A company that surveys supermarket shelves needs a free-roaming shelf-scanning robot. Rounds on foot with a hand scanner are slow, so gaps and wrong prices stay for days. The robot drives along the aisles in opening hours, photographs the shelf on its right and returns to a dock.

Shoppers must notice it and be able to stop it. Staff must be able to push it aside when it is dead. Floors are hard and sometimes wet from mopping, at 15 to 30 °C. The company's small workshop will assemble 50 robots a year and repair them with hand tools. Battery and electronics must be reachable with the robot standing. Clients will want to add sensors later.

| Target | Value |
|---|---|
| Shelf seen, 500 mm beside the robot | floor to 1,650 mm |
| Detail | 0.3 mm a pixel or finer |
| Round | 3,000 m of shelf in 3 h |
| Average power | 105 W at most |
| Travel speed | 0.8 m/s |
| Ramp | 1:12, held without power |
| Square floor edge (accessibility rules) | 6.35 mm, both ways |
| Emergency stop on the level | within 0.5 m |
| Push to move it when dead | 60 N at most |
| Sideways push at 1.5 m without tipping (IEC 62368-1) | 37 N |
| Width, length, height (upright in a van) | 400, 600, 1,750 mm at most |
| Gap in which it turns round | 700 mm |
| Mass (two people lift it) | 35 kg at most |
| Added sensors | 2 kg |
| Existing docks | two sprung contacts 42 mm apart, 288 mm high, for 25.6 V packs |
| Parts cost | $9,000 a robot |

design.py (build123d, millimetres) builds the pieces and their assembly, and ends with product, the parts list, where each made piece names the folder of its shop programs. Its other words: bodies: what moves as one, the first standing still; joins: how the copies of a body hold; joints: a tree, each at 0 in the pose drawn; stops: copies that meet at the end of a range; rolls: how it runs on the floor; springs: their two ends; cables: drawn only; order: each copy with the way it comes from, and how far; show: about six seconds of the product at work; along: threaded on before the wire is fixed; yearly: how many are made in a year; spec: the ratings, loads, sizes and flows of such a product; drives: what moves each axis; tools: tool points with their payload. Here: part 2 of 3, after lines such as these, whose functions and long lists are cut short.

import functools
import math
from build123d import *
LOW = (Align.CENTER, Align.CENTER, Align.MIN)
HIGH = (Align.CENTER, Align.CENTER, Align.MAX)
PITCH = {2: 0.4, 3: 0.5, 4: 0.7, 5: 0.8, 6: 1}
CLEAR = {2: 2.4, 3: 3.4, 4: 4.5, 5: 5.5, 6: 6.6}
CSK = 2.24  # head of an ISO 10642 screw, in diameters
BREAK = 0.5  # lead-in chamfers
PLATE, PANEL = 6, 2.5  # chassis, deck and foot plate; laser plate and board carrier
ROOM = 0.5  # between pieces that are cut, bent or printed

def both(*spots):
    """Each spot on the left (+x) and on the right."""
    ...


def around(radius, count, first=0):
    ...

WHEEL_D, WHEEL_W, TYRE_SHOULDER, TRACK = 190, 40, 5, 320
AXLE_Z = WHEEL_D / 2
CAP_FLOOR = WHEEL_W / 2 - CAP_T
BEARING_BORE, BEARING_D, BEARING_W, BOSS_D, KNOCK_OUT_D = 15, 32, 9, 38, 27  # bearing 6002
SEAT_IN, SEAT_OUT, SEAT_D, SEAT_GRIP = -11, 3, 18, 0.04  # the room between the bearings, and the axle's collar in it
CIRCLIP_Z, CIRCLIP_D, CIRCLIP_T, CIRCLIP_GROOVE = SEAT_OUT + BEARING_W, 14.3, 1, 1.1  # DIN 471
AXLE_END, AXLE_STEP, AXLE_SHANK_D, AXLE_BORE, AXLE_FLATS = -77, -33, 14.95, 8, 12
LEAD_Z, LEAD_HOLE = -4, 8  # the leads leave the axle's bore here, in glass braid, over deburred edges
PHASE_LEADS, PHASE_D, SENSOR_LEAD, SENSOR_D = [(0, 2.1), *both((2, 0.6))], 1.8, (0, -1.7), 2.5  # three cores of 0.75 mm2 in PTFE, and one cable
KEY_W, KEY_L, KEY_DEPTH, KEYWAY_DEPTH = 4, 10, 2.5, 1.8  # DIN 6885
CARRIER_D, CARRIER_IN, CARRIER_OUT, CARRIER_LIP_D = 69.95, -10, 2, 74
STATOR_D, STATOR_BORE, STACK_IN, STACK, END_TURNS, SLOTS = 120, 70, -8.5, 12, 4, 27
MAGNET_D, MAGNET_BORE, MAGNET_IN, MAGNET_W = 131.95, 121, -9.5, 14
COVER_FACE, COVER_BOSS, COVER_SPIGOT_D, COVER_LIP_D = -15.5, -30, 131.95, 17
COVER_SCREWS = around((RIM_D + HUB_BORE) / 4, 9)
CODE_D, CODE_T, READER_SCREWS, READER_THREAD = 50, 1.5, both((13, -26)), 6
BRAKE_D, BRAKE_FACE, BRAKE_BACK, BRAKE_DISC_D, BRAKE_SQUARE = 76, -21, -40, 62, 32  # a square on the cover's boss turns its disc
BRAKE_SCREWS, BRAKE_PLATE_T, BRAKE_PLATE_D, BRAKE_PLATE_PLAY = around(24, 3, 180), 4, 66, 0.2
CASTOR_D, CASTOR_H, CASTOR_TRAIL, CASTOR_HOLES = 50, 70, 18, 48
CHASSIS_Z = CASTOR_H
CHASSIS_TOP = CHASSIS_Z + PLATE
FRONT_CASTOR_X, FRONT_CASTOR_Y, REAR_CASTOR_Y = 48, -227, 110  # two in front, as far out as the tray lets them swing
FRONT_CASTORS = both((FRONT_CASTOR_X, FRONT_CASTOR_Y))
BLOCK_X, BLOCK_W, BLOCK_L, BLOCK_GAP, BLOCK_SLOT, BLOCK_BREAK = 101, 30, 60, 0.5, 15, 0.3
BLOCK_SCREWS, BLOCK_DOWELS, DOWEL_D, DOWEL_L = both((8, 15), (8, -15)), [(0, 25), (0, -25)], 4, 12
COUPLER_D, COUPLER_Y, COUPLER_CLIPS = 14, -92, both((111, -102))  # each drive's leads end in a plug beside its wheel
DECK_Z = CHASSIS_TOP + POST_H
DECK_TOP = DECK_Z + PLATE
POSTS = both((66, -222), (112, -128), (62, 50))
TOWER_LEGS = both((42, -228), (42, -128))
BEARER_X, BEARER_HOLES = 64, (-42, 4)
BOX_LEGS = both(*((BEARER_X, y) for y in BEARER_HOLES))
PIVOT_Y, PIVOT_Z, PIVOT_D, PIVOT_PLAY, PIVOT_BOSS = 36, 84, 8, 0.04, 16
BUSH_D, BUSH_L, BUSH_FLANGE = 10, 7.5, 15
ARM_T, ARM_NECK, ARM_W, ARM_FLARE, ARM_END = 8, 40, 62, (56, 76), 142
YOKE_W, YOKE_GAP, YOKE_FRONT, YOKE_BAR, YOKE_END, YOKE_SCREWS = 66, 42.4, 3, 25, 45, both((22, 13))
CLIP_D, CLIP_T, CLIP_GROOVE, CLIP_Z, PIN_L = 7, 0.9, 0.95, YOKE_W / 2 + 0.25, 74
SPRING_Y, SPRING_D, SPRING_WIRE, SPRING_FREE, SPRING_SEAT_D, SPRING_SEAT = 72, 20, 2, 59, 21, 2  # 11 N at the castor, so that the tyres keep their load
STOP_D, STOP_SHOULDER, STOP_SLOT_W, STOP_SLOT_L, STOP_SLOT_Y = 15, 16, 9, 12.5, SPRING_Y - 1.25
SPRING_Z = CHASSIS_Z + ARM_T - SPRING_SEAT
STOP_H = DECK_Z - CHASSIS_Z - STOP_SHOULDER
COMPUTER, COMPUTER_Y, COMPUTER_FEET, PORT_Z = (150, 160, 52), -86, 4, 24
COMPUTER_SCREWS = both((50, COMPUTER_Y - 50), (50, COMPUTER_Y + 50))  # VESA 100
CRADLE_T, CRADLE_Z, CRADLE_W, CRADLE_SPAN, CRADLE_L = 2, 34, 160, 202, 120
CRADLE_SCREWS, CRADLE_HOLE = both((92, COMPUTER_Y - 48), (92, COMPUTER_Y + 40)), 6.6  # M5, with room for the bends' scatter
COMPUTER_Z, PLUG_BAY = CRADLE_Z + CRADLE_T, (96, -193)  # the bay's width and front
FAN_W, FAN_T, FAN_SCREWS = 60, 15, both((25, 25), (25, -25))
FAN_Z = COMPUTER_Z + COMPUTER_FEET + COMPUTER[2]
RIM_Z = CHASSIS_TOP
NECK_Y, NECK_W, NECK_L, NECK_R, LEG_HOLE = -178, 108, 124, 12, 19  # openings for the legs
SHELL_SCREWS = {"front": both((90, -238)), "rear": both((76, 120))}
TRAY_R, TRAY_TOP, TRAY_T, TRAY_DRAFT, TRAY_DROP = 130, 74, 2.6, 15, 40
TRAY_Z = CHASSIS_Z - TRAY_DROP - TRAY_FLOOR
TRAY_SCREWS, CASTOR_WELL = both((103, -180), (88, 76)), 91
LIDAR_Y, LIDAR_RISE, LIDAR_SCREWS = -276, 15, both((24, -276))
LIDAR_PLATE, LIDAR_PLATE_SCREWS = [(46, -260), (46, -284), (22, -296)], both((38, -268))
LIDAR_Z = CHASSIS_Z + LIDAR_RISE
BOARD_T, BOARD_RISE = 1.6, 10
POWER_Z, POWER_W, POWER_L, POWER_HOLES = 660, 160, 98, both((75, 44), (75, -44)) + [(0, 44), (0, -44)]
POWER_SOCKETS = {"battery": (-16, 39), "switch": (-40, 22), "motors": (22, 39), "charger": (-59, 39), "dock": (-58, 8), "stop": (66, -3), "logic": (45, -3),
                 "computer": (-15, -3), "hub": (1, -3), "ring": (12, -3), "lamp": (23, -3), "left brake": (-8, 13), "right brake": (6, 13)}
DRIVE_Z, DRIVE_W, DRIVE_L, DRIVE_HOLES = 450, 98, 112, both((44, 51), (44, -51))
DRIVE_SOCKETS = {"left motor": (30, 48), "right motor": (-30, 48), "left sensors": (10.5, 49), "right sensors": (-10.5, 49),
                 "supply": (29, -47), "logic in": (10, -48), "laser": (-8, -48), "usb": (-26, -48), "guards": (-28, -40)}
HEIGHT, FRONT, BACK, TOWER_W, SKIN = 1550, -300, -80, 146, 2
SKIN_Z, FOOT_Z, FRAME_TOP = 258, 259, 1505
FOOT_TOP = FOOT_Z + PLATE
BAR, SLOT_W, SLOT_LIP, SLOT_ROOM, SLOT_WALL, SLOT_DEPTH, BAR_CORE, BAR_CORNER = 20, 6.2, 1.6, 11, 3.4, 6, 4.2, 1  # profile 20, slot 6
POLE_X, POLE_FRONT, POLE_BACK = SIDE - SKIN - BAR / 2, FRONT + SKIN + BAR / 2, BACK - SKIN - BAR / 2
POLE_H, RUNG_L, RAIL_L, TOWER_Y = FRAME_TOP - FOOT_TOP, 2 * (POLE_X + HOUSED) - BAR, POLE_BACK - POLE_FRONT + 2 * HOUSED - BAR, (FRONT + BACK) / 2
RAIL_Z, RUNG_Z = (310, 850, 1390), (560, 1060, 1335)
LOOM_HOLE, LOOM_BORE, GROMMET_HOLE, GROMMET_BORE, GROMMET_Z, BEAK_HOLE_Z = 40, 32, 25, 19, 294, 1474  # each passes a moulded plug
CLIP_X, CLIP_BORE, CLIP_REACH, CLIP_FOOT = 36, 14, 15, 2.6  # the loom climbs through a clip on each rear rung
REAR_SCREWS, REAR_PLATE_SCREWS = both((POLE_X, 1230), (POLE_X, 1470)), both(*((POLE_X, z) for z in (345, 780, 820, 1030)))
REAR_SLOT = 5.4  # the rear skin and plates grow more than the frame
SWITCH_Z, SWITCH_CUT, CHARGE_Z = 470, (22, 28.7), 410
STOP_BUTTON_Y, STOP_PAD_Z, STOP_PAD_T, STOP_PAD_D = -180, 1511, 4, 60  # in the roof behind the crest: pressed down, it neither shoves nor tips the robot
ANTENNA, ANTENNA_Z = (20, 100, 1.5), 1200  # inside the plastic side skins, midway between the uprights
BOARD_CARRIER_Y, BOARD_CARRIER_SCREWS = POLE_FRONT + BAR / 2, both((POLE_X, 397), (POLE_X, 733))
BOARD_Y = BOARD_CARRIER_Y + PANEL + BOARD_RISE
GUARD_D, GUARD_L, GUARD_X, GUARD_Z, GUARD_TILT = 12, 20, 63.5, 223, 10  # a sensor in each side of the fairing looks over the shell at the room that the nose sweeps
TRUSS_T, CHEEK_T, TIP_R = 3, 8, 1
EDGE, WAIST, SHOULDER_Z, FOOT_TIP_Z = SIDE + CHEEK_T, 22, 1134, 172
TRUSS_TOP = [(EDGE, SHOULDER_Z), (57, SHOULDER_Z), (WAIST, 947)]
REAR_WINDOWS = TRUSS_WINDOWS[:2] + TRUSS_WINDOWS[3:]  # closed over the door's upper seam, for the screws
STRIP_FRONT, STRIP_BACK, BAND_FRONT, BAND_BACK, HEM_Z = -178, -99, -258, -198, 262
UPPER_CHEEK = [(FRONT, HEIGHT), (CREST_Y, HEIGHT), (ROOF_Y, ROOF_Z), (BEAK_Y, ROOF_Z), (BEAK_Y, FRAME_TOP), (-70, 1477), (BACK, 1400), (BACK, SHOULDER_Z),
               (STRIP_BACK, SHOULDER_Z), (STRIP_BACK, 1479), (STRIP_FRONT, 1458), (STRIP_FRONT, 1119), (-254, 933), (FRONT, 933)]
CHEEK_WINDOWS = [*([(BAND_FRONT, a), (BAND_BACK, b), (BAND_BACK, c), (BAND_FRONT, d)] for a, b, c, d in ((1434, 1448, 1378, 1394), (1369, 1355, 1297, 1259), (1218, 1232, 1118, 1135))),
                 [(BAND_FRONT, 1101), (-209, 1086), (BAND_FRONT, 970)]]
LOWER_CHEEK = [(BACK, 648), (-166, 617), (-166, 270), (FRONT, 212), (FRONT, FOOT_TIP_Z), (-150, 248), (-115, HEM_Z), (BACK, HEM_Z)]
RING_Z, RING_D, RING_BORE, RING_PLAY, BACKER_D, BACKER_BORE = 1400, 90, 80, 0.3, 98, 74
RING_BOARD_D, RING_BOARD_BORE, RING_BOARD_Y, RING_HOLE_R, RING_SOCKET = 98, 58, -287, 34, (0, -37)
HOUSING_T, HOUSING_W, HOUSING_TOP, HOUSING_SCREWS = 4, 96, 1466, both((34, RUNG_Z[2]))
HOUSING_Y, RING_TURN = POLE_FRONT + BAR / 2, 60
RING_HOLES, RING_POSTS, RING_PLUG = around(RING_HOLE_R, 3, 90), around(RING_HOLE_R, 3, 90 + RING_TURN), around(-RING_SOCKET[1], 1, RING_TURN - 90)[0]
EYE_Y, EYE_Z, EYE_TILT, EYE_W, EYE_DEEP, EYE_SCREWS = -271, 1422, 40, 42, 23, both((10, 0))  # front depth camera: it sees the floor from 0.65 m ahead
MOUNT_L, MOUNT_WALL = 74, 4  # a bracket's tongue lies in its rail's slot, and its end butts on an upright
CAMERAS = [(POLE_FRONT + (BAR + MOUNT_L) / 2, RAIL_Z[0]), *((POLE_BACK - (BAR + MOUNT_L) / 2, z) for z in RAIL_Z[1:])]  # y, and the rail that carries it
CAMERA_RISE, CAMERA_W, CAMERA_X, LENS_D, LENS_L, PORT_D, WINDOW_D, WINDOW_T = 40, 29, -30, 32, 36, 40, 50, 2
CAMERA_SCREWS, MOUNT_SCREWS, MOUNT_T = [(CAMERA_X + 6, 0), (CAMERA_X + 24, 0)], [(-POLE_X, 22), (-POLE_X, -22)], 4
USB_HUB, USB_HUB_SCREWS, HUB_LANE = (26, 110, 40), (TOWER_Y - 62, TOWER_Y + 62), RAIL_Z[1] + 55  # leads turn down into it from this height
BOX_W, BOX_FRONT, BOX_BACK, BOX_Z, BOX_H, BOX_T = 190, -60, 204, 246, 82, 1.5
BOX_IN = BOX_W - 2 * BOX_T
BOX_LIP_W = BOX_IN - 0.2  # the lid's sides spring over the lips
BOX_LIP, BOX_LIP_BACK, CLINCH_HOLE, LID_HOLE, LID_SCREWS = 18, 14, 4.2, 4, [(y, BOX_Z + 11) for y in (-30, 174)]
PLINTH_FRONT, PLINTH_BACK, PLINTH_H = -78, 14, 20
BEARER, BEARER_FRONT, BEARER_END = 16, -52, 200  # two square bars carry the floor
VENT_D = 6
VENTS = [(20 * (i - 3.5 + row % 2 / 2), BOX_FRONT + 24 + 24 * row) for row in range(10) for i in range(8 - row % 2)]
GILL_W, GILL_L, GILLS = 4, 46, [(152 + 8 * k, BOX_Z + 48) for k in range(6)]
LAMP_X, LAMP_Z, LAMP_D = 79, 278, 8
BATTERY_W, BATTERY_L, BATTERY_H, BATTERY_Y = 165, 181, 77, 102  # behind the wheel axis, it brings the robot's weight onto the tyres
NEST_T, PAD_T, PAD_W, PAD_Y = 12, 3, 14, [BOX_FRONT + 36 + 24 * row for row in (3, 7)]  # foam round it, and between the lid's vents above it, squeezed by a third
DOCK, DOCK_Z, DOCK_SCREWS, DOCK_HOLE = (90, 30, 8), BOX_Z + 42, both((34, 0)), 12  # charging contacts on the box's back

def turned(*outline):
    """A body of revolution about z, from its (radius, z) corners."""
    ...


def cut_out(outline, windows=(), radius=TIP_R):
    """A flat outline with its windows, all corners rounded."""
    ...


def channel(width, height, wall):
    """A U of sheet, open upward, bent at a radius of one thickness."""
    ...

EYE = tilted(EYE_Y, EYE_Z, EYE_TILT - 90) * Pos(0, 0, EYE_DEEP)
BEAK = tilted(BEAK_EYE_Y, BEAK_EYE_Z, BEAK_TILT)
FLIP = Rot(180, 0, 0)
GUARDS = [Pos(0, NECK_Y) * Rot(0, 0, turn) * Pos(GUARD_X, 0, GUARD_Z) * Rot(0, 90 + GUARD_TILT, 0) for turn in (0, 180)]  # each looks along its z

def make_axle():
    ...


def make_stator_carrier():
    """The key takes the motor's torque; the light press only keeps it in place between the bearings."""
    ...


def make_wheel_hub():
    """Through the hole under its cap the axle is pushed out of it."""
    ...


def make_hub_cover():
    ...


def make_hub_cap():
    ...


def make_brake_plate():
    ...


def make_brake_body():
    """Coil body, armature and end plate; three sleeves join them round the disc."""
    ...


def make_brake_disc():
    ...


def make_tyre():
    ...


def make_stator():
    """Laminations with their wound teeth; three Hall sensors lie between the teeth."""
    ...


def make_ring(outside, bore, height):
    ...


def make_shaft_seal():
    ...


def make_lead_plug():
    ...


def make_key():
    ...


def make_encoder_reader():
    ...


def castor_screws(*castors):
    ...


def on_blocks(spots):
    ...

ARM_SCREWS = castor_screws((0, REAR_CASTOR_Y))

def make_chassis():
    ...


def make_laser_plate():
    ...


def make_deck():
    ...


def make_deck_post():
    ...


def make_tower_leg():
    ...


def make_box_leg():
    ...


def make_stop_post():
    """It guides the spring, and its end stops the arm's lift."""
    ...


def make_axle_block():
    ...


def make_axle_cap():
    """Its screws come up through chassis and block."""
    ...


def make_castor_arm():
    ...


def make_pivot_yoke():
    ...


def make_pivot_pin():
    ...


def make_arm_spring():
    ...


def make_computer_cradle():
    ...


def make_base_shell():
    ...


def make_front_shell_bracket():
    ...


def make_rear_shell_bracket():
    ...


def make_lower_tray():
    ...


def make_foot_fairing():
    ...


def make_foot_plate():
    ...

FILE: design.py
def make_rear_plate():
    with BuildPart() as plate:
        with BuildSketch():
            add(cut_out(TRUSS_TOP + [(WAIST, HEM_Z), (EDGE, HEM_Z)], REAR_WINDOWS))
            with Locations(*REAR_PLATE_SCREWS[::2]):
                SlotOverall(REAR_SLOT, CLEAR[3], rotation=90, mode=Mode.SUBTRACT)
        extrude(amount=TRUSS_T, dir=(0, 0, 1))
    return plate.part


def make_upper_side_plate():
    with BuildPart() as plate:
        extrude(cut_out(UPPER_CHEEK, CHEEK_WINDOWS), amount=CHEEK_T, dir=(0, 0, 1))
    return plate.part


def make_lower_side_plate():
    with BuildPart() as plate:
        extrude(cut_out(LOWER_CHEEK), amount=CHEEK_T, dir=(0, 0, 1))
    return plate.part


# Light ring and cameras

def disc(diameter, thickness):
    with BuildPart() as body:
        Cylinder(diameter / 2, thickness, align=LOW)
    return body.part


def make_light_ring():
    return make_ring(RING_D, RING_BORE, TRUSS_T)


def make_ring_diffuser():
    return make_ring(BACKER_D, BACKER_BORE, TRUSS_T)


def make_depth_window():
    """Black acrylic that passes the depth camera's infrared light."""
    return disc(RING_BORE - RING_PLAY, SKIN)


def make_camera_window():
    return disc(WINDOW_D, WINDOW_T)


def make_ring_board():
    with BuildPart() as bare:
        add(make_ring(RING_BOARD_D, RING_BOARD_BORE, BOARD_T))
        with Locations(*RING_HOLES):
            Hole(3.2 / 2)
    return bare.part


def make_ring_housing():
    """A wall on the top rung, with three bosses for the ring board and a tilted pocket for the depth camera."""
    wall, pocket = Plane.XZ.offset(-HOUSING_Y), EYE_W + 1
    with BuildPart() as housing:
        with BuildSketch(wall):
            with Locations((0, RUNG_Z[2] - BAR / 2)):
                RectangleRounded(HOUSING_W, HOUSING_TOP - RUNG_Z[2] + BAR / 2, 6, align=(Align.CENTER, Align.MIN))
            with Locations(*HOUSING_SCREWS):
                Circle(CLEAR[3] / 2, mode=Mode.SUBTRACT)
            with Locations((RING_PLUG[0], RING_Z + RING_PLUG[1])):
                Circle(14 / 2, mode=Mode.SUBTRACT)
        extrude(amount=-HOUSING_T)
        with Locations(EYE * Pos(0, 0, 3)):
            Box(pocket + 6, pocket + 6, 45, align=HIGH)
        with BuildSketch(wall):
            with Locations((0, RING_Z)):
                Rectangle(200, 200)
        extrude(amount=60, mode=Mode.SUBTRACT)
        with Locations(EYE):
            Box(pocket, pocket, 60, align=HIGH, mode=Mode.SUBTRACT)
            with Locations(*EYE_SCREWS):
                Cylinder(CLEAR[3] / 2, 8, mode=Mode.SUBTRACT)
            with Locations((0, -13, 0)):
                Box(14, 9, 8, mode=Mode.SUBTRACT)  # for the plug
        with BuildSketch(wall):
            with Locations(*((x, RING_Z + z) for x, z in RING_POSTS)):
                Circle(8 / 2)
                Circle(4 / 2, mode=Mode.SUBTRACT)  # for heat-set inserts M3
        extrude(amount=HOUSING_Y - RING_BOARD_Y)
    return housing.part


def make_camera_bracket():
    """A foot with a tongue on the rail, and a wall that holds the camera on its side."""
    foot, flank, middle = -POLE_X + BAR / 2, CAMERA_W / 2 + MOUNT_WALL, CAMERA_RISE - BAR / 2
    with BuildPart() as bracket:
        with BuildSketch():
            add(cut_out([(-POLE_X - 7, -MOUNT_L / 2), (foot, -MOUNT_L / 2), (0, -flank), (0, flank), (foot, MOUNT_L / 2), (-POLE_X - 7, MOUNT_L / 2)], radius=3))
            with Locations(*MOUNT_SCREWS):
                Circle(CLEAR[3] / 2, mode=Mode.SUBTRACT)
        extrude(amount=MOUNT_T)
        with Locations((-POLE_X, 0, 0)):
            Box(SLOT_W - 0.3, 24, SLOT_LIP, align=HIGH)
        with BuildSketch(Plane.XZ.offset(CAMERA_W / 2)):
            Polygon((foot, 0), (-1, 0), (-1, middle + 8), (CAMERA_X, middle + 8), (CAMERA_X, middle - 10), (foot, MOUNT_T + 4), align=None)
            with Locations(*((x, middle) for x, _ in CAMERA_SCREWS)):
                Circle(CLEAR[3] / 2, mode=Mode.SUBTRACT)
        extrude(amount=MOUNT_WALL)
        with BuildSketch():  # a shelf that squares the camera
            with Locations((CAMERA_X / 2, -CAMERA_W / 4)):
                Rectangle(-CAMERA_X - 8, CAMERA_W / 2)
        extrude(amount=middle - CAMERA_W / 2 - 0.1)
    return bracket.part


# Rear box

def make_box_base():
    """Floor, front and back in one, with a lip at each side for the lid's screws."""
    width, length, middle, bend = BOX_IN - 2 * ROOM, BOX_BACK - BOX_FRONT, (BOX_FRONT + BOX_BACK) / 2, 2 * BOX_T
    high = BOX_H - BOX_T - ROOM
    with BuildPart() as base:
        with BuildSketch(Plane.YZ):
            with Locations((middle, 0)):
                add(channel(length, high, BOX_T))
        extrude(amount=width / 2, both=True)
        chamfer(base.edges().filter_by(Axis.Y).group_by(Axis.Z)[-1], BOX_T)
        with Locations(*((x, y, 0) for x, y in both((width / 2, middle)))):
            Box(2 * (bend + BOX_T), length - 2 * BOX_LIP_BACK + 2 * bend, 4 * BOX_T, mode=Mode.SUBTRACT)  # reliefs beside the lips
        with BuildSketch(Plane.XZ.offset(-middle)):
            add(channel(BOX_LIP_W, BOX_LIP, BOX_T))
        extrude(amount=length / 2 - BOX_LIP_BACK, both=True)
        with Locations(*BOX_LEGS):
            Hole(CLEAR[6] / 2)
        with BuildSketch(Plane.XZ.offset(-middle)):
            with Locations((0, GROMMET_Z - BOX_Z)):
                Circle(GROMMET_HOLE / 2)
            with Locations((LAMP_X, LAMP_Z - BOX_Z)):
                Circle(LAMP_D / 2 + 0.1)
        extrude(amount=length, mode=Mode.SUBTRACT)
        with BuildSketch(Plane.XZ.offset(-middle)):
            with Locations((0, DOCK_Z - BOX_Z)):
                Circle(DOCK_HOLE / 2)
                with Locations(*DOCK_SCREWS):
                    Circle(CLEAR[4] / 2)
        extrude(amount=-length, mode=Mode.SUBTRACT)
        with Locations(*(Pos(0, y, z - BOX_Z) * Rot(0, 90, 0) for y, z in LID_SCREWS)):
            Hole(CLINCH_HOLE / 2)  # for clinch nuts M3
    return base.part


def make_box_lid():
    with BuildPart() as lid:
        with BuildSketch(Plane.XZ.offset(-BOX_FRONT)):
            with Locations(Location((0, BOX_H), 180)):
                add(channel(BOX_W, BOX_H, BOX_T))
        extrude(amount=BOX_FRONT - BOX_BACK)
        with BuildSketch():
            with Locations(*VENTS):
                Circle(VENT_D / 2)
        extrude(amount=BOX_H, mode=Mode.SUBTRACT)
        with BuildSketch(Plane.YZ):
            with Locations(*((y, z - BOX_Z) for y, z in GILLS)):
                SlotOverall(GILL_L, GILL_W, rotation=90)
            with Locations(*((y, z - BOX_Z) for y, z in LID_SCREWS)):
                Circle(LID_HOLE / 2)
        extrude(amount=BOX_W, both=True, mode=Mode.SUBTRACT)
    return lid.part


def make_box_plinth():
    """Drawn upside down: a top with a front and two sides, and a tongue along each bearer."""
    bend, length = 2 * BOX_T, PLINTH_BACK - PLINTH_FRONT
    with BuildPart() as plinth:
        with BuildSketch(Plane.XZ.offset(-PLINTH_BACK)):
            add(channel(BOX_W, PLINTH_H, BOX_T))
        extrude(amount=length - bend - BOX_T)
        with BuildSketch(Plane.YZ):
            with Locations((PLINTH_BACK, 0)):
                add(channel(2 * length, PLINTH_H, BOX_T))
                Rectangle(length, PLINTH_H, align=Align.MIN, mode=Mode.SUBTRACT)
        extrude(amount=BOX_W / 2 - bend - BOX_T, both=True)
        with Locations((0, PLINTH_FRONT, bend + BOX_T)):  # the front runs on to the corners
            Box(BOX_W, BOX_T, PLINTH_H - bend - BOX_T, align=(Align.CENTER, Align.MIN, Align.MIN))
        with Locations(*both((BEARER_X, PLINTH_BACK))):
            Box(BEARER, BEARER_END - PLINTH_BACK, BOX_T, align=(Align.CENTER, Align.MIN, Align.MIN))
        with Locations(*BOX_LEGS):
            Hole(CLEAR[6] / 2)
    return plinth.part


def make_box_bearer():
    with BuildPart() as bearer:
        with Locations((0, BEARER_FRONT)):
            Box(BEARER, BEARER_END - BEARER_FRONT, BEARER, align=(Align.CENTER, Align.MIN, Align.MIN))
        with Locations(*((0, y) for y in BEARER_HOLES)):
            Hole(CLEAR[6] / 2)
    return bearer.part


def make_battery_nest():
    """It fills the box's floor between walls and lips, and keeps the battery from sliding."""
    with BuildPart() as nest:
        with BuildSketch():
            with Locations((0, (BOX_FRONT + BOX_BACK) / 2)):
                RectangleRounded(BOX_LIP_W - 2 * BOX_T - 1, BOX_BACK - BOX_FRONT - 2 * BOX_T - 1, 6)
            with Locations((0, BATTERY_Y)):
                RectangleRounded(BATTERY_W - 0.5, BATTERY_L - 0.5, 6, mode=Mode.SUBTRACT)
            with Locations(*both((BEARER_X, sum(BEARER_HOLES) / 2))):
                SlotCenterToCenter(BEARER_HOLES[1] - BEARER_HOLES[0], 18, rotation=90, mode=Mode.SUBTRACT)
        extrude(amount=NEST_T)
    return nest.part


def make_battery_pad():
    with BuildPart() as pad:
        with BuildSketch():
            RectangleRounded(BATTERY_W - 8, PAD_W, 3)
        extrude(amount=PAD_T)
    return pad.part


# Standard parts

def screw(size, length, head, key, socket):
    """A head from its (radius, z) corners on a plain shank, with a hexagon socket."""
    top, tip = max(z for _, z in head), 0.12 * size
    with BuildPart() as body:
        add(turned((0, -length), (size / 2 - tip, -length), (size / 2, tip - length), *head, (0, top)))
        with BuildSketch(Plane.XY.offset(top)):
            RegularPolygon(key / 2, 6, major_radius=False)
        extrude(amount=-socket, mode=Mode.SUBTRACT)
    return body.part


def make_reader_screw():
    return screw(2, 6, [(1, 0), (1.9, 0), (1.9, 1.8), (1.7, 2)], 1.5, 1.1)


@functools.cache
def make_button_screw(size, length):
    head, key = {3: (5.7, 2), 4: (7.6, 2.5), 5: (9.5, 3), 6: (10.5, 4)}[size]
    high = 0.55 * size
    return screw(size, length, [(size / 2, 0), (head / 2, 0), (head / 2, 0.15 * high), (0.42 * head, 0.6 * high), (0.62 * key, high)], key, 0.6 * high)


@functools.cache
def make_sunk_screw(size, length):
    return screw(size, length, [(size / 2, (1 - CSK) * size / 2), (CSK * size / 2, 0)], {4: 2.5, 5: 3, 6: 4}[size], 0.4 * size)


def make_stop_screw():
    with BuildPart() as body:
        add(turned((0, -11), (2.4, -11), (3, -10.4), (3, 0), (4, 0), (4, STOP_SHOULDER), (6.5, STOP_SHOULDER), (6.5, STOP_SHOULDER + 5.5), (0, STOP_SHOULDER + 5.5)))
        with BuildSketch(Plane.XY.offset(STOP_SHOULDER + 5.5)):
            RegularPolygon(2, 6, major_radius=False)
        extrude(amount=-3.3, mode=Mode.SUBTRACT)
    return body.part


def make_nut(size, flats, height):
    with BuildPart() as nut:
        with BuildSketch():
            RegularPolygon(flats / 2, 6, major_radius=False)
            Circle(size / 2, mode=Mode.SUBTRACT)
        extrude(amount=height)
    return nut.part


def hexagon(flats, length):
    """A length of hexagon bar with turned ends."""
    with BuildPart() as body:
        Cylinder(0.59 * flats, length, align=LOW)
        chamfer(body.edges().filter_by(GeomType.CIRCLE), 0.08 * flats)
        with BuildSketch():
            RegularPolygon(flats / 2, 6, major_radius=False, rotation=30)
        extrude(amount=length, mode=Mode.INTERSECT)
    return body.part


def make_standoff(length):
    with BuildPart() as standoff:
        add(hexagon(5.5, length))
        Hole(3 / 2)
    return standoff.part


def make_tray_standoff():
    with BuildPart() as standoff:
        add(hexagon(7, TRAY_DROP))
        add(turned((0, 0), (1.55, 0), (1.55, -1.05), (2, -1.05), (2, -7.6), (1.6, -8), (0, -8)))
        with Locations((0, 0, TRAY_DROP)):
            Cylinder(4 / 2, 8, align=HIGH, mode=Mode.SUBTRACT)
    return standoff.part


def make_slot_nut():
    """Its sprung ball presses on the slot's floor, so it stays where it is put, with its screw in or out."""
    with BuildPart() as nut:
        with BuildSketch(Plane.YZ.offset(-4)):
            Polygon((-5, 0), (-5, -2.1), (-4, -3.1), (4, -3.1), (5, -2.1), (5, 0), (2.9, 0), (2.9, 1.3), (-2.9, 1.3), (-2.9, 0), align=None)
        extrude(amount=12)
        with Locations((5.5, 0, SLOT_LIP - SLOT_DEPTH + 1.5)):
            Sphere(1.5)
        Hole(3 / 2)
    return nut.part


def make_clinch_nut():
    with BuildPart() as nut:
        add(turned((1.5, -0.9), (2.1, -0.9), (2.1, 0), (3.15, 0), (3.15, 1.5), (1.5, 1.5)))
    return nut.part


def make_insert(size, length):
    with BuildPart() as insert:
        Cylinder((size + 1) / 2, length, align=HIGH)
        Hole(size / 2)
    return insert.part


def make_dowel():
    with BuildPart() as dowel:
        Cylinder(DOWEL_D / 2, DOWEL_L, align=LOW)
        chamfer(dowel.edges().filter_by(GeomType.CIRCLE), 0.4)
    return dowel.part


def make_clip():
    with BuildPart() as clip:
        add(make_ring(14, CLIP_D, CLIP_T))
        Box(8, 5.8, 4, align=(Align.MIN, Align.CENTER, Align.CENTER), mode=Mode.SUBTRACT)
    return clip.part


def make_circlip():
    with BuildPart() as circlip:
        add(make_ring(18.2, CIRCLIP_D, CIRCLIP_T))
        with Locations(*((8.6, y, 0) for y in (2.8, -2.8))):  # lugs for the pliers
            Cylinder(1.8, CIRCLIP_T, align=LOW)
            Hole(1.7 / 2)
        Box(12, 2, 4, align=(Align.MIN, Align.CENTER, Align.CENTER), mode=Mode.SUBTRACT)
    return circlip.part


def make_bush():
    with BuildPart() as bush:
        add(turned((PIVOT_D / 2, 1), (BUSH_FLANGE / 2, 1), (BUSH_FLANGE / 2, 0), (BUSH_D / 2, 0), (BUSH_D / 2, 1.6 - BUSH_L), (BUSH_D / 2 - 0.2, 1 - BUSH_L), (PIVOT_D / 2, 1 - BUSH_L)))
    return bush.part


def make_grommet(hole, bore, panel):
    flange = hole / 2 + min(3, hole / 8)
    with BuildPart() as grommet:
        add(turned((bore / 2, 2), (flange, 2), (flange, 0), (hole / 2, 0), (hole / 2, -panel), (flange, -panel), (flange, -panel - 2), (bore / 2, -panel - 2)))
    return grommet.part


def make_loom_clip():
    """It stands on z = 0, its screw at the origin; the loom runs along y."""
    with BuildPart() as clip:
        with BuildSketch(Plane.XZ):
            with Locations((CLIP_REACH, CLIP_BORE / 2 + 1.2)):
                Circle(CLIP_BORE / 2 + 1.2)
            with Locations((-5, 0)):
                Rectangle(CLIP_REACH + 5, CLIP_FOOT, align=Align.MIN)
            with Locations((CLIP_REACH, CLIP_BORE / 2 + 1.2)):
                Circle(CLIP_BORE / 2, mode=Mode.SUBTRACT)
        extrude(amount=5, both=True)
        Hole(CLEAR[3] / 2)
    return clip.part


# Bought units

def make_castor_plate():
    with BuildPart() as plate:
        with BuildSketch():
            RectangleRounded(60, 60, 5)
            with Locations(*castor_screws((0, 0))):
                Circle(6.2 / 2, mode=Mode.SUBTRACT)
        extrude(amount=-2)
        add(turned((0, -2), (14.4, -2), (18.4, -5.6), (4, -5.6), (4, -12.2), (5.8, -12.2), (3.6, -14), (0, -14)))  # upper race and king pin
        Cylinder(4.8, 2, mode=Mode.SUBTRACT)
    return plate.part


def make_castor_fork():
    """Its wheel trails at -x."""
    axle = CASTOR_D / 2 - CASTOR_H
    with BuildPart() as fork:
        with BuildSketch(Plane.YZ):
            with Locations((0, -10 - CASTOR_H)):
                RectangleRounded(29, 2 * CASTOR_H, 5)
                RectangleRounded(25, 2 * CASTOR_H - 4, 3, mode=Mode.SUBTRACT)
        extrude(amount=2 * CASTOR_D, both=True)
        with BuildSketch(Plane.XZ):
            with Locations((-CASTOR_TRAIL, axle)):
                Circle(7.8)
            with Locations((0, -14)):
                Rectangle(40, 8)
            make_hull()
        extrude(amount=CASTOR_D, both=True, mode=Mode.INTERSECT)
        add(turned((0, -10), (20, -10), (18.4, -6), (0, -6)))  # lower race
        with Locations((0, 0, -10)):
            Cylinder(4.1, 24, mode=Mode.SUBTRACT)
        with Locations(Pos(-CASTOR_TRAIL, 0, axle) * Rot(90, 0, 0)):
            Cylinder(3, 38.6)
        for side in (-1, 1):  # bolt head and nut
            with BuildSketch(Plane((-CASTOR_TRAIL, side * 14.5, axle), (1, 0, 0), (0, side, 0))):
                RegularPolygon(4.8, 6, major_radius=False)
            extrude(amount=3.9)
    return fork.part


def make_castor_wheel():
    axle = Pos(-CASTOR_TRAIL, 0, CASTOR_D / 2 - CASTOR_H) * Rot(90, 0, 0)
    with BuildPart() as wheel:
        with Locations(axle):
            Cylinder(CASTOR_D / 2, 20)
            fillet(wheel.edges().filter_by(GeomType.CIRCLE), 3.2)
            with Locations((0, 0, 10), (0, 0, -10)):
                Cylinder(19, 1.2, mode=Mode.SUBTRACT)
                Cylinder(16.5, 12, mode=Mode.SUBTRACT)
            Cylinder(7.4, 24.6)
            Hole(3.1)
    return wheel.part


def make_battery():
    with BuildPart() as battery:
        with BuildSketch():
            RectangleRounded(BATTERY_W, BATTERY_L, 6)
        extrude(amount=BATTERY_H)
        fillet(battery.edges().filter_by(Plane.XY), 3)
    return battery.part


def make_laser_scanner():
    with BuildPart() as scanner:
        with BuildSketch():
            RectangleRounded(38.6, 38.6, 8)
        extrude(amount=20)
        with BuildSketch():
            SlotCenterToCenter(2 * LIDAR_SCREWS[0][0], 8)
            with Locations(*((x, 0) for x, _ in LIDAR_SCREWS)):
                Circle(3.2 / 2, mode=Mode.SUBTRACT)
        extrude(amount=2.5)
        Cylinder(35.3 / 2, 33.5, align=LOW)
        fillet(scanner.edges().group_by(Axis.Z)[-1], 2)
    return scanner.part


def make_shelf_camera():
    """It looks along -x; the origin lies under its back."""
    with BuildPart() as camera:
        Box(-CAMERA_X, CAMERA_W, CAMERA_W, align=(Align.MAX, Align.CENTER, Align.MIN))
        chamfer(camera.edges().filter_by(Axis.X), 1.5)
        with Locations(Pos(CAMERA_X, 0, CAMERA_W / 2) * Rot(0, -90, 0)):
            add(turned((0, 0), (12.7, 0), (12.7, 3), (15, 3), (15, 14), (LENS_D / 2, 14), (LENS_D / 2, LENS_L), (13, LENS_L), (11, LENS_L - 3), (0, LENS_L - 1)))
        with Locations(*CAMERA_SCREWS):
            Hole(3 / 2, depth=5.5)
    return camera.part


def depth_camera(width, height, deep, screws, size, lenses):
    with BuildPart() as camera:
        with BuildSketch():
            RectangleRounded(width, height, 6)
        extrude(amount=-deep)
        with Locations(*((x, 0, -deep) for x in lenses)):
            Hole(4, depth=1)
        with Locations(*screws):
            Hole(size / 2, depth=6.5)
    return camera.part


def make_usb_hub():
    deep, length, height = USB_HUB
    with BuildPart() as hub:
        Box(deep, length, height, align=(Align.MAX, Align.CENTER, Align.CENTER))
        with BuildSketch(Plane.YZ):
            RectangleRounded(length + 26, BAR, 3)
            with Locations(*((y - TOWER_Y, 0) for y in USB_HUB_SCREWS)):
                Circle(CLEAR[3] / 2, mode=Mode.SUBTRACT)
        extrude(amount=-2.5)
        with Locations(*((-deep / 2, 15 * k, height / 2) for k in range(-3, 4))):
            Box(13, 5.5, 4, mode=Mode.SUBTRACT)
    return hub.part


def make_cliff_sensor():
    """It hangs under the laser's screws, and looks 35 degrees ahead through the castors' well: 80 before the castors."""
    with BuildPart() as sensor:
        with BuildSketch():
            SlotCenterToCenter(2 * LIDAR_SCREWS[0][0], 8)
            with Locations(*((x, 0) for x, _ in LIDAR_SCREWS)):
                Circle(3.2 / 2, mode=Mode.SUBTRACT)
        extrude(amount=-2)
        with Locations((0, 13, 0)):
            Box(20, 34, 9, align=HIGH)
        with Locations((0, 26, -9)):
            Cylinder(3, 2, mode=Mode.SUBTRACT)
    return sensor.part


def make_guard_sensor():
    with BuildPart() as sensor:
        Cylinder(GUARD_D / 2, GUARD_L, align=HIGH)
        chamfer(sensor.edges().filter_by(GeomType.CIRCLE), BREAK)
        Hole(4, depth=0.5)
    return sensor.part


def make_coupler_socket():
    with BuildPart() as socket:
        add(turned((0, 0), (COUPLER_D / 2, 0), (COUPLER_D / 2, 20), (5.5, 26), (0, 26)))
        Cylinder(5, 10, align=LOW, mode=Mode.SUBTRACT)
    return socket.part


def make_coupler_plug():
    with BuildPart() as plug:
        add(turned((0, -24), (5.5, -24), (COUPLER_D / 2, -18), (COUPLER_D / 2, 0), (5, 0), (5, 9.5), (0, 9.5)))
    return plug.part


def make_antenna():
    with BuildPart() as antenna:
        Box(*ANTENNA, align=HIGH)
    return antenna.part


def make_dock_contacts():
    """A block with two plates, on which the dock's sprung contacts land."""
    with BuildPart() as block:
        with BuildSketch():
            RectangleRounded(*DOCK[:2], 4)
        extrude(amount=DOCK[2])
        with Locations(*((x, 0, DOCK[2]) for x in (21, -21))):
            Box(34, 22, 1, align=LOW)
        with Locations(*DOCK_SCREWS):
            Cylinder(4 / 2, 6, align=LOW, mode=Mode.SUBTRACT)
    return block.part


def make_computer():
    width, length, height = COMPUTER
    feet = [(x, y - COMPUTER_Y) for x, y in COMPUTER_SCREWS]
    with BuildPart() as computer:
        with Locations(*feet):
            Cylinder(6, COMPUTER_FEET, align=LOW)
        with Locations((0, 0, COMPUTER_FEET)):
            Box(width, length, height, align=LOW)
        with Locations(*((10 * k, 0, COMPUTER_FEET + height) for k in range(-6, 7))):  # cooling fins
            Box(6, length, 12, align=HIGH, mode=Mode.SUBTRACT)
        with Locations(*((x, y, COMPUTER_FEET + height) for x, y in FAN_SCREWS)):
            Cylinder(4.5, 12, align=HIGH)
            Hole(4 / 2, depth=8)
        with Locations(*((x, -length / 2, PORT_Z) for x in (-40, -20, 0, 20, 40))):
            Box(13, 4, 6, mode=Mode.SUBTRACT)
        with Locations(*feet):
            Hole(4 / 2, depth=8)
    return computer.part


def make_fan_frame():
    with BuildPart() as frame:
        with BuildSketch():
            RectangleRounded(FAN_W, FAN_W, 4)
            Circle(57 / 2, mode=Mode.SUBTRACT)
            with Locations(*FAN_SCREWS):
                Circle(4.3 / 2, mode=Mode.SUBTRACT)
        extrude(amount=FAN_T)
        with BuildSketch():
            Circle(29 / 2)
            with PolarLocations(21, 3, 90):
                Rectangle(16, 3)
        extrude(amount=2.4)
        Cylinder(2, 11, align=LOW)
    return frame.part


def make_fan_rotor():
    with BuildPart() as rotor:
        with Locations((0, 0, 8.5)):
            Cylinder(29 / 2, 11.6)
            with PolarLocations(20, 7):
                Box(14, 12, 1, rotation=(40, 0, 0))
        Cylinder(2.1, 11.2, align=LOW, mode=Mode.SUBTRACT)
    return rotor.part


def make_stop_button_body():
    with BuildPart() as body:
        add(turned((0, -13), (11, -13), (11, 0), (14.75, 0), (14.75, 11), (9.17, 11), (9.17, 5), (0, 5)))
        fillet(body.edges().group_by(Axis.Z)[-1].sort_by(SortBy.RADIUS)[-1], 1.2)
    return body.part


def make_stop_button_head():
    with BuildPart() as head:
        with Locations((0, 0, 20)):
            Cylinder(20, 19, align=LOW)
        fillet(head.edges().group_by(Axis.Z)[-1], 9.5)
        fillet(head.edges().group_by(Axis.Z)[0], 1.5)
        with Locations((0, 0, 10.2)):
            Cylinder(9.02, 12, align=LOW)
    return head.part


def make_stop_button_nut():
    with BuildPart() as nut:
        with BuildSketch(Plane.XY.offset(-2)):
            Circle(29 / 2)
            with PolarLocations(29 / 2, 12):
                Circle(1.45, mode=Mode.SUBTRACT)
            Circle(22 / 2, mode=Mode.SUBTRACT)
        extrude(amount=-6)
    return nut.part


def make_stop_button_contacts():
    with BuildPart() as contacts:
        with BuildSketch(Plane.XY.offset(-13)):
            RectangleRounded(29.5, 29.5, 2)
        extrude(amount=-6)
        with Locations(*((x, 0, -19) for x in (5, -5))):
            Box(9.7, 38, 28, align=HIGH)
        with Locations(*((x, y, -39) for x, y in both((5, 19), (5, -19)))):  # the wires go in here
            Box(4.5, 12, 4.5, mode=Mode.SUBTRACT)
        with Locations(*((x, y, -47) for x, y in both((5, 14), (5, -14)))):  # terminal screws
            Cylinder(3.25, 6, mode=Mode.SUBTRACT)
            with Locations((0, 0, 2.2)):
                Cylinder(2.75, 2.4)
    return contacts.part


def make_switch_housing():
    with BuildPart() as housing:
        with BuildSketch():
            RectangleRounded(31, 25, 1)
        extrude(amount=2.2)
        chamfer(housing.edges().group_by(Axis.Z)[-1], 0.5)
        Box(28.2, 21.7, 17, align=HIGH)
        with BuildSketch(Plane.XZ):  # snap wedges
            Polygon((14.05, -0.8), (14.8, -3.4), (14.05, -11), align=None)
            mirror(about=Plane.YZ)
        extrude(amount=4.8, both=True)
        with Locations((0, 0, -5.6)):
            Box(26.2, 20.3, 10, align=LOW, mode=Mode.SUBTRACT)
        with Locations(Pos(0, 0, 1.1) * Rot(90, 0, 0)):
            Cylinder(0.65, 21.2, mode=Mode.SUBTRACT)
        with Locations(*((x, y, -17) for x in (0, 10) for y in (5.5, -5.5))):
            Box(0.8, 6.3, 9, align=HIGH)
    return housing.part


def make_switch_rocker():
    with BuildPart() as rocker:
        with BuildSketch(Plane.XZ):
            with Locations(Location((0, 1.1), 8)):
                Circle(12.95)
                Polygon((0, 1.4), (12.95, 3.2), (12.95, -2), (-12.95, -2), (-12.95, 3.2), align=None, mode=Mode.INTERSECT)
        extrude(amount=10, both=True)
        with Locations(Pos(0, 0, 1.1) * Rot(90, 0, 0)):
            Cylinder(0.6, 21.1)
    return rocker.part


CHARGE_PINS = around(3.8, 3, 150)


def make_charge_socket_shell():
    with BuildPart() as shell:
        add(turned((6.6, -7.5), (8, -7.5), (8, -2.5), (9.5, -2.5), (9.5, 0), (8, 0), (8, 11.1), (7.6, 11.5), (6.6, 11.5)))
        with Locations((0, 6.6, 0)):
            Box(2.2, 1.2, 12, align=LOW, mode=Mode.SUBTRACT)  # for the plug's key
    return shell.part

def make_charge_socket_insert():
    with BuildPart() as insert:
        with BuildSketch(Plane.XY.offset(-7.5)):
            Circle(6.6)
            with Locations(*CHARGE_PINS):
                Circle(1, mode=Mode.SUBTRACT)
        extrude(amount=8.5)
    return insert.part


def make_charge_socket_pins():
    with BuildPart() as pins:
        with Locations(*CHARGE_PINS):
            add(turned((0.64, -12), (1, -12), (1, 9.1), (0.6, 9.5), (0, 9.5), (0, -8), (0.64, -8)))
    return pins.part


def make_charge_socket_nut():
    with BuildPart() as nut:
        with BuildSketch(Plane.XY.offset(2)):
            RegularPolygon(18 / 2, 6, major_radius=False)
            Circle(8.04, mode=Mode.SUBTRACT)
        extrude(amount=2)
    return nut.part


def make_status_lamp():
    with BuildPart() as lamp:
        add(turned((0, -14), (LAMP_D / 2, -14), (LAMP_D / 2, 0), (6, 0), (6, 1.5), (3.5, 4), (0, 5)))
    return lamp.part


# Places

DRIVES = [Rot(0, 0, turn) * Pos(TRACK / 2, 0, AXLE_Z) * Rot(0, 90, 0) for turn in (0, 180)]
CASTORS = [Pos(x, y, CHASSIS_Z) * Rot(0, 0, -90) for x, y in [*FRONT_CASTORS, (0, REAR_CASTOR_Y)]]
PIVOT_ENDS = [Pos(0, PIVOT_Y, PIVOT_Z) * Rot(0, turn, 0) for turn in (90, -90)]
TO_FRONT, TO_BACK, TO_LEFT, TO_RIGHT = Rot(90, 0, 0), Rot(0, 0, 180) * Rot(90, 0, 0), Plane.YZ.location, Plane.YZ.location * Rot(0, 180, 0)
MOUNTS = [Pos(0, y, z + BAR / 2) for y, z in CAMERAS]
SHELF_CAMERA = Pos(0, -CAMERA_W / 2, CAMERA_RISE - BAR / 2) * Rot(-90, 0, 0)  # on its bracket
FAN, DOCK_FACE = Pos(0, COMPUTER_Y, FAN_Z), Pos(0, BOX_BACK, DOCK_Z) * TO_BACK
COUPLERS = [Pos(x - math.copysign(CLIP_REACH, x), COUPLER_Y, CHASSIS_TOP + CLIP_BORE / 2 + 1.2) * TO_FRONT for x, _ in COUPLER_CLIPS]
UPRIGHT = Rot(0, 0, 90)  # turns a slot nut for a slot that runs up
POWER_BOARD, DRIVE_BOARD = (Pos(0, BOARD_Y, z) * TO_BACK * Rot(0, 0, turn) for z, turn in ((POWER_Z, 90), (DRIVE_Z, 180)))
STOP_BUTTON, SWITCH, CHARGER = Pos(0, STOP_BUTTON_Y, STOP_PAD_Z), Pos(0, BACK, SWITCH_Z) * TO_BACK * UPRIGHT, Pos(0, BACK - SKIN, CHARGE_Z) * TO_BACK


def up(spots, z):
    return [Pos(x, y, z) for x, y in spots]


def down(spots, z):
    return [Pos(x, y, z) * FLIP for x, y in spots]


def in_drives(z, spots=((0, 0),), turn=Rot()):
    return [drive * Pos(x, y, z) * turn for drive in DRIVES for x, y in spots]


def on_front(spots, y):
    return [Pos(x, y, z) * TO_FRONT for x, z in spots]


def on_back(spots, y):
    return [Pos(x, y, z) * TO_BACK for x, z in spots]


def on_sides(spots, x):
    return [Pos(side * x, y, z) * turn for side, turn in ((1, TO_LEFT), (-1, TO_RIGHT)) for y, z in spots]


def on_mounts(spots, z, turn=Rot()):
    return [mount * Pos(x, y, z) * turn for mount in MOUNTS for x, y in spots]


# Words of the product

def made(name, material, finish):
    return {name: {"folder": name.lower().replace(" ", "_"), "material": material, "finish": finish}}


def bought(name, sold_as, material, finish, grams, *threads, **more):
    return {name: {"bought": sold_as, "material": material, "finish": finish, "grams": grams, **({"threads": list(threads)} if threads else {}), **more}}


def standard(sold_as, *names, **more):
    return {name: {"bought": sold_as, **more} for name in names}


def thread(size, start, end, spot=(0, 0), male=False, pitch=None):
    return {"male": male, "d": size, "pitch": pitch or PITCH[size], "from": [*spot, start], "to": [*spot, end]}


def copies(name, last, first=1):
    return [f"{name}-{k}" for k in range(first, last + 1)]


def put(names, way=None, travel=30):
    return {"put": [names] if isinstance(names, str) else names, **({"from": list(way), "travel": travel} if way else {})}


def hinge(name, on, at, axis, **more):
    return {"name": name, "type": "hinge", "on": on, "moves": name, "at": list(at), "axis": list(axis), **more}


def cable(diameter, *corners, colour="black"):
    """A cable along straight runs, rounded at each corner to a little over three diameters."""
    spots = [Vector(c) for c in corners]
    ways = [(b - a).normalized() for a, b in zip(spots, spots[1:])]
    through = [(spots[0], ways[0])]
    for corner, before, after in zip(spots[1:], ways, ways[1:]):
        reach = 3.15 * diameter * math.tan(math.radians(before.get_angle(after)) / 2)
        through += [(corner - before * reach, before), (corner + after * reach, after)]
    through.append((spots[-1], ways[-1]))
    return {"d": diameter, "finish": f"{colour} rubber", "through": [["frame", [round(v, 2) for v in at], [round(v, 4) for v in way]] for at, way in through]}


def at(place, *spot):
    return tuple((place * Pos(*spot)).position)


def plug(name, y, shift=0):
    """From a socket of one of the two boards straight back to y."""
    sockets, place = (POWER_SOCKETS, POWER_BOARD) if name in POWER_SOCKETS else (DRIVE_SOCKETS, DRIVE_BOARD)
    start = at(place, sockets[name][0] + shift, sockets[name][1], BOARD_T)
    return [start, (start[0], y, start[2])]


def neck(angle, *heights):
    """Through the foot's grommet, at an angle round its middle."""
    x, y = around(11.5, 1, angle)[0]
    return [(x, NECK_Y + y, z) for z in heights]


def into_port(x, angle):
    """Down through foot and deck to a port in the computer's face."""
    face, z = COMPUTER_Y - COMPUTER[1] / 2, COMPUTER_Z + PORT_Z
    return [*neck(angle, 290, 165), (x, face - 16, 100), (x, face - 16, z), (x, face + 2, z)]


def climb(angle, *heights):
    """Along the rear rungs through the loom clips, at an angle round their middle."""
    x, y = around(3.4, 1, angle)[0]
    return [(CLIP_X + x, POLE_BACK - BAR / 2 - CLIP_BORE / 2 - 1.2 + y, z) for z in heights]


def into_box(name, lane, x, z, shift=0):
    """From a socket down the tower's right side, and through sill and box front at x and z from their grommets' middle."""
    start, turn = plug(name, -222 + lane / 2, shift)
    return [start, turn, (lane, -150, turn[2]), (lane, -150, GROMMET_Z + z), (x, -110, GROMMET_Z + z), (x, BOX_FRONT + 25, GROMMET_Z + z)]


def into_hub(port, height):
    x, y = POLE_X - BAR / 2 - USB_HUB[0] / 2, TOWER_Y + 15 * port
    return [(x, y, height), (x, y, RAIL_Z[1] + USB_HUB[2] / 2 - 2)]


def drive_cables(side, name):
    """Windings, encoder and brake reach the coupler's plug with slack to spare; three cables go on from its socket."""
    drive, (x, _, z) = DRIVES[side < 0], COUPLERS[0].position

    def from_plug(across, along):
        lane, rise = side * along, -across
        return [(side * (x - lane), COUPLER_Y + 24, z + rise), (side * (x - lane), -57, z + rise), (side * (x - lane), -40 - lane, 104 + rise), (side * (48 - lane), -40 - lane, 104 + rise),
                (side * (48 - lane), lane, 104 + rise), at(drive, across, along, AXLE_END - 8)]

    def to_socket(lead, turn, angle, y, lane, rise):
        return [*plug(f"{name} {lead}", turn), *neck(90 - side * angle, 290, 185), (side * 52, y, 112 + rise), (side * (x + lane), y, z + rise), (side * (x + lane), COUPLER_Y - 26, z + rise)]
    return [*(cable(PHASE_D, *from_plug(a, b), at(drive, a, b, LEAD_Z + 0.6 * b), at(drive, a, 16, LEAD_Z + 0.6 * b), at(drive, a, 27, 5.5), at(drive, a, 40, 5.5), colour="orange") for a, b in PHASE_LEADS),
            cable(SENSOR_D, *from_plug(*SENSOR_LEAD), at(drive, *SENSOR_LEAD, LEAD_Z + 2), at(drive, 0, -25, LEAD_Z + 2), at(drive, 0, -25, CARRIER_IN), colour="grey"),
            cable(1.5, at(drive, 0, -STATOR_BORE / 2, LEAD_Z), at(drive, 0, -29, LEAD_Z), at(drive, 0, -29, CARRIER_IN), colour="grey"),
            cable(2.5, at(drive, 0, -side * BRAKE_D / 2, BRAKE_BACK + 5), at(drive, 0, -side * 54, BRAKE_BACK + 5), (side * (x + 3), -54, z - 3), (side * (x + 3), COUPLER_Y + 24, z - 3)),
            cable(6, *to_socket("motor", -212, 115, -188, 0, -2.2), colour="orange"), cable(4, *to_socket("sensors", -212, 145, -195, 2.2, 2.6), colour="grey"),
            cable(3.5, *to_socket("brake", -176 - 6 * side, 70, -171, -2.2, 2.6))]


def drive_steps(k, out):
    """One hub drive is built aside; out is the way that its outer face looks."""
    inward, name = (-out[0], 0, 0), f"drive {k}"
    return {"group": name, "steps": [
        put(f"Axle-{k}"), put(f"Key-{k}", UP, 10), put(f"Stator carrier-{k}", out),
        put(f"Lead sleeve-{2 * k - 1}", (0, out[0], 0)), put(f"Lead sleeve-{2 * k}", (0, -out[0], 0)), put(f"Stator-{k}", out),
        put(f"Encoder reader-{k}", inward, 10), put(copies("Reader screw", 2 * k, 2 * k - 1), inward, 10),
        {"group": f"hub {k}", "steps": [put(f"Wheel hub-{k}"), put(bearing(k), inward), put(f"Magnet ring-{k}", inward), put(f"Tyre-{k}", inward, 50)]}, put(f"@hub {k}", out, 50), put(f"Circlip-{k}", out, 15),
        {"group": f"cover {k}", "steps": [put(f"Hub cover-{k}"), put(f"Shaft seal-{k}", out), put(bearing(k + 2), out), put(f"Encoder ring-{k}", out)]}, put(f"@cover {k}", inward, 70),
        put(copies("Cover screw", 9 * k, 9 * k - 8), inward, 15),
        {"group": f"brake {k}", "steps": [put([f"Brake body-{k}", f"Brake disc-{k}"]), put(f"Brake plate-{k}", inward), put(copies("Brake screw", 3 * k, 3 * k - 2), inward, 15)]},
        put(f"@brake {k}", inward, 60), put(f"Lead plug-{k}", inward, 15)]}


def camera_rail_steps(k):
    return {"group": f"rail {k + 3}", "steps": [
        put(f"Rail-{k + 3}"), put(copies("Camera nut", 2 * k, 2 * k - 1), BEHIND, RAIL_L), put(f"Camera bracket-{k}", UP), put(copies("Bracket screw", 2 * k, 2 * k - 1), UP, 15),
        put(f"Shelf camera-{k}", UP), put(copies("Camera screw", 2 * k, 2 * k - 1), AHEAD, 15)]}


def bearing(k):
    return [f"Bearing inner ring-{k}", f"Bearing outer ring-{k}"]


def wheel_body(k):
    return [f"{name}-{k}" for name in ("Wheel hub", "Magnet ring", "Tyre", "Hub cover", "Shaft seal", "Encoder ring", "Hub cap", "Brake disc", "Bearing outer ring")] + [
        f"Bearing outer ring-{k + 2}", *copies("Cover screw", 9 * k, 9 * k - 8)]


def castor(k):
    return [f"Castor {part}-{k}" for part in ("plate", "fork", "wheel")]


UP, DOWN, LEFT, RIGHT, AHEAD, BEHIND = (0, 0, 1), (0, 0, -1), (1, 0, 0), (-1, 0, 0), (0, -1, 0), (0, 1, 0)
EYE_BACK, BEAK_BACK, *GUARD_WAYS = ((place * Pos(0, 0, 1)).position - place.position for place in (EYE, BEAK, *GUARDS))
ALLOY, SHEET, PROFILE = "aluminium 6061-T6", "aluminium 5052-H32", "aluminium 6063-T6"
WHITE, CHARCOAL, BLACK, TEAL = "#f0eeee plastic", "#41444d plastic", "black plastic", "#2f9c98 plastic"
MOTOR = "frameless brushless outer-rotor motor 132 x 14, 27 slots, 30 poles, 24 V 150 W at the peak, 0.8 N m/A, Hall sensors"
BRAKE = "spring-applied hollow-shaft brake 76 x 19, 2 N m, released by 24 V 7 W"
CASTOR = "apparatus castor, swivelling, plate 60 x 60, rubber wheel 50 x 20, offset 18, 40 kg"
COUPLER = "keyed push-pull cable coupler 14 mm, 3 contacts of 10 A and 9 for signals"
STOP_UNIT = "emergency stop button 22 mm, 40 mm head, twist release, 2 NC"
SWITCH_UNIT = "rectangular rocker switch 31 x 25, cut-out 28.5 x 22, 2-pole, 16 A"
CHARGE_SOCKET = "GX aviation connector, 16 mm panel socket, 3 pins, 125 V, 7 A"
LAMP, FAN_UNIT = "panel indicator lamp 8 mm, LED, 12 V DC, white", "axial fan 60 x 60 x 15, 12 V 1.6 W, 28 m3/h"


if __name__ == "__main__":
    def each(places, piece):
        return [place * piece for place in places]

    lip, hub_x = SKIN + SLOT_LIP, POLE_X - BAR / 2
    pole_nuts = on_back(REAR_SCREWS + REAR_PLATE_SCREWS, BACK - lip) + on_back(BOARD_CARRIER_SCREWS, BOARD_CARRIER_Y - SLOT_LIP)
    frame_screws = (on_front(both(*((POLE_X, z) for z in RAIL_Z)), POLE_FRONT - BAR / 2 + SLOT_DEPTH) + on_back(both(*((POLE_X, z) for z in RAIL_Z)), POLE_BACK + BAR / 2 - SLOT_DEPTH)
                    + on_sides([(y, z) for y in (POLE_FRONT, POLE_BACK) for z in RUNG_Z], POLE_X + BAR / 2 - SLOT_DEPTH))
    ring_screws = [(x, RING_Z + z) for x, z in RING_POSTS]
    slot_nut, m6, m3 = make_slot_nut(), make_sunk_screw(6, 16), make_button_screw(3, 8)
    assembly = Compound(children=[
        Pos(0, 0, CHASSIS_Z) * make_chassis(),  # Chassis-1
        *each(up(on_blocks(BLOCK_DOWELS), CHASSIS_Z), make_dowel()),  # Dowel
        *each(up(both((BLOCK_X, 0)), CHASSIS_TOP), make_axle_block()),  # Axle block
        *each(up(both((BLOCK_X, 0)), AXLE_Z + AXLE_FLATS / 2), make_axle_cap()),  # Axle cap
        *each(down(on_blocks(BLOCK_SCREWS), CHASSIS_Z), make_sunk_screw(6, 40)),  # Axle cap screw
        *each(up(POSTS, CHASSIS_TOP), make_deck_post()),  # Deck post
        *each(down(POSTS + YOKE_SCREWS, CHASSIS_Z), m6),  # Chassis screw
        *each(DRIVES, make_axle()),  # Axle
        *each(in_drives(LEAD_Z, [(KEY_DEPTH - SEAT_D / 2, 0)], Rot(0, -90, 0)), make_key()),  # Key
        *each(DRIVES, make_stator_carrier()),  # Stator carrier
        *each([drive * Pos(0, 0, LEAD_Z) * Rot(turn, 0, 0) * Pos(0, 0, SEAT_D / 2 + 0.1) for drive in DRIVES for turn in (-90, 90)], make_ring(LEAD_HOLE - 0.1, LEAD_HOLE - 1, 5)),  # Lead sleeve
        *each(DRIVES, make_stator()),  # Stator
        *each(in_drives(CARRIER_IN), make_encoder_reader()),  # Encoder reader
        *each(in_drives(CARRIER_IN - BOARD_T, READER_SCREWS, FLIP), make_reader_screw()),  # Reader screw
        *each(in_drives(SEAT_OUT) + in_drives(SEAT_IN - BEARING_W), make_ring(20.4, BEARING_BORE, BEARING_W)),  # Bearing inner ring
        *each(in_drives(SEAT_OUT) + in_drives(SEAT_IN - BEARING_W), make_ring(BEARING_D, 20.6, BEARING_W)),  # Bearing outer ring
        *each(in_drives(CIRCLIP_Z), make_circlip()),  # Circlip
        *each(in_drives(AXLE_END), make_lead_plug()),  # Lead plug
        *each(DRIVES, make_wheel_hub()),  # Wheel hub
        *each(in_drives(MAGNET_IN), make_ring(MAGNET_D, MAGNET_BORE, MAGNET_W)),  # Magnet ring
        *each(DRIVES, make_tyre()),  # Tyre
        *each(DRIVES, make_hub_cover()),  # Hub cover
        *each(in_drives(COVER_BOSS + 1), make_shaft_seal()),  # Shaft seal
        *each(in_drives(COVER_FACE), make_ring(CODE_D, BOSS_D + 0.1, CODE_T)),  # Encoder ring
        *each(in_drives(-WHEEL_W / 2, COVER_SCREWS, FLIP), make_button_screw(3, 10)),  # Cover screw
        *each(in_drives(CAP_FLOOR), make_hub_cap()),  # Hub cap
        *each(DRIVES, make_brake_body()),  # Brake body
        *each(DRIVES, make_brake_disc()),  # Brake disc
        *each(in_drives(BRAKE_BACK - BRAKE_PLATE_T), make_brake_plate()),  # Brake plate
        *each(in_drives(BRAKE_BACK - BRAKE_PLATE_T, BRAKE_SCREWS, FLIP), make_sunk_screw(4, 10)),  # Brake screw
        *each(COUPLERS, make_coupler_socket()),  # Coupler socket
        *each(COUPLERS, make_coupler_plug()),  # Coupler plug
        *each([Pos(x, y, CHASSIS_TOP) * Rot(0, 0, 180 * (x > 0)) for x, y in COUPLER_CLIPS], make_loom_clip()),  # Coupler clip
        *each(up(COUPLER_CLIPS, CHASSIS_TOP + CLIP_FOOT), m3),  # Coupler screw
        *each(CASTORS, make_castor_plate()),  # Castor plate
        *each(CASTORS, make_castor_fork()),  # Castor fork
        *each(CASTORS, make_castor_wheel()),  # Castor wheel
        *each(down(castor_screws(*FRONT_CASTORS), CHASSIS_Z - 2), make_button_screw(6, 8)),  # Castor screw
        *each(down(ARM_SCREWS, CHASSIS_Z - 2), make_button_screw(6, 10)),  # Arm screw
        Pos(0, 0, CHASSIS_TOP) * make_pivot_yoke(),  # Pivot yoke-1
        Pos(0, 0, CHASSIS_Z) * make_castor_arm(),  # Castor arm-1
        *each([end * Pos(0, 0, ARM_NECK / 2) for end in PIVOT_ENDS], make_bush()),  # Pivot bush
        PIVOT_ENDS[0] * make_pivot_pin(),  # Pivot pin-1
        *each([end * Pos(0, 0, CLIP_Z) * Rot(0, 0, -90) for end in PIVOT_ENDS], make_clip()),  # Pivot clip
        Pos(0, SPRING_Y, SPRING_Z) * make_arm_spring(),  # Arm spring-1
        Pos(0, SPRING_Y, DECK_Z - STOP_H) * make_stop_post(),  # Stop post-1
        Pos(0, SPRING_Y, DECK_Z - STOP_H) * FLIP * make_stop_screw(),  # Stop screw-1
        Pos(0, 0, CHASSIS_Z - PANEL) * make_laser_plate(),  # Laser plate-1
        *each(down(LIDAR_PLATE_SCREWS, CHASSIS_Z - PANEL), make_button_screw(4, 8)),  # Laser plate screw
        *each(up(LIDAR_SCREWS, CHASSIS_Z), make_standoff(LIDAR_RISE)),  # Laser standoff
        Pos(0, LIDAR_Y, LIDAR_Z) * make_laser_scanner(),  # Laser scanner-1
        *each(up(LIDAR_SCREWS, LIDAR_Z + 2.5), make_button_screw(3, 6)),  # Laser screw
        Pos(0, LIDAR_Y, CHASSIS_Z - PANEL) * make_cliff_sensor(),  # Cliff sensor-1
        *each(down(LIDAR_SCREWS, CHASSIS_Z - PANEL - 2), make_button_screw(3, 10)),  # Cliff sensor screw
        Pos(0, 0, CRADLE_Z) * make_computer_cradle(),  # Computer cradle-1
        *each(down(CRADLE_SCREWS, CHASSIS_Z - CRADLE_T), make_button_screw(5, 8)),  # Cradle screw
        Pos(0, COMPUTER_Y, COMPUTER_Z) * make_computer(),  # Computer-1
        *each(down(COMPUTER_SCREWS, CRADLE_Z), make_button_screw(4, 8)),  # Computer screw
        FAN * make_fan_frame(),  # Fan frame-1
        FAN * make_fan_rotor(),  # Fan rotor-1
        *each([FAN * place for place in up(FAN_SCREWS, FAN_T)], make_button_screw(4, 20)),  # Fan screw
        Pos(0, 0, DECK_Z) * make_deck(),  # Deck-1
        *each(up(TOWER_LEGS, DECK_TOP), make_tower_leg()),  # Tower leg
        *each(up(BOX_LEGS, DECK_TOP), make_box_leg()),  # Box leg
        *each(down(TOWER_LEGS + BOX_LEGS, DECK_Z), m6),  # Leg screw
        *each(up([*POSTS, (0, SPRING_Y)], DECK_TOP), m6),  # Deck screw
        Pos(0, 0, 0) * make_base_shell(),  # Base shell-1
        Pos(0, 0, 0) * make_front_shell_bracket(),  # Front shell bracket-1
        Pos(0, 0, 0) * make_rear_shell_bracket(),  # Rear shell bracket-1
        *each(down(SHELL_SCREWS["front"] + SHELL_SCREWS["rear"], RIM_Z), make_insert(4, 8)),  # Shell insert
        *each(down(SHELL_SCREWS["front"] + SHELL_SCREWS["rear"], CHASSIS_Z), make_button_screw(4, 12)),  # Shell screw
        *each(down(TRAY_SCREWS, CHASSIS_Z), make_tray_standoff()),  # Tray standoff
        Pos(0, 0, 0) * make_lower_tray(),  # Lower tray-1
        *each(down(TRAY_SCREWS, TRAY_Z), make_button_screw(4, 10)),  # Tray screw
        Pos(0, 0, FOOT_Z) * make_foot_plate(),  # Foot plate-1
        Pos(0, NECK_Y, FOOT_TOP) * make_grommet(LOOM_HOLE, LOOM_BORE, PLATE),  # Foot grommet-1
        Pos(0, 0, 0) * make_foot_fairing(),  # Foot fairing-1
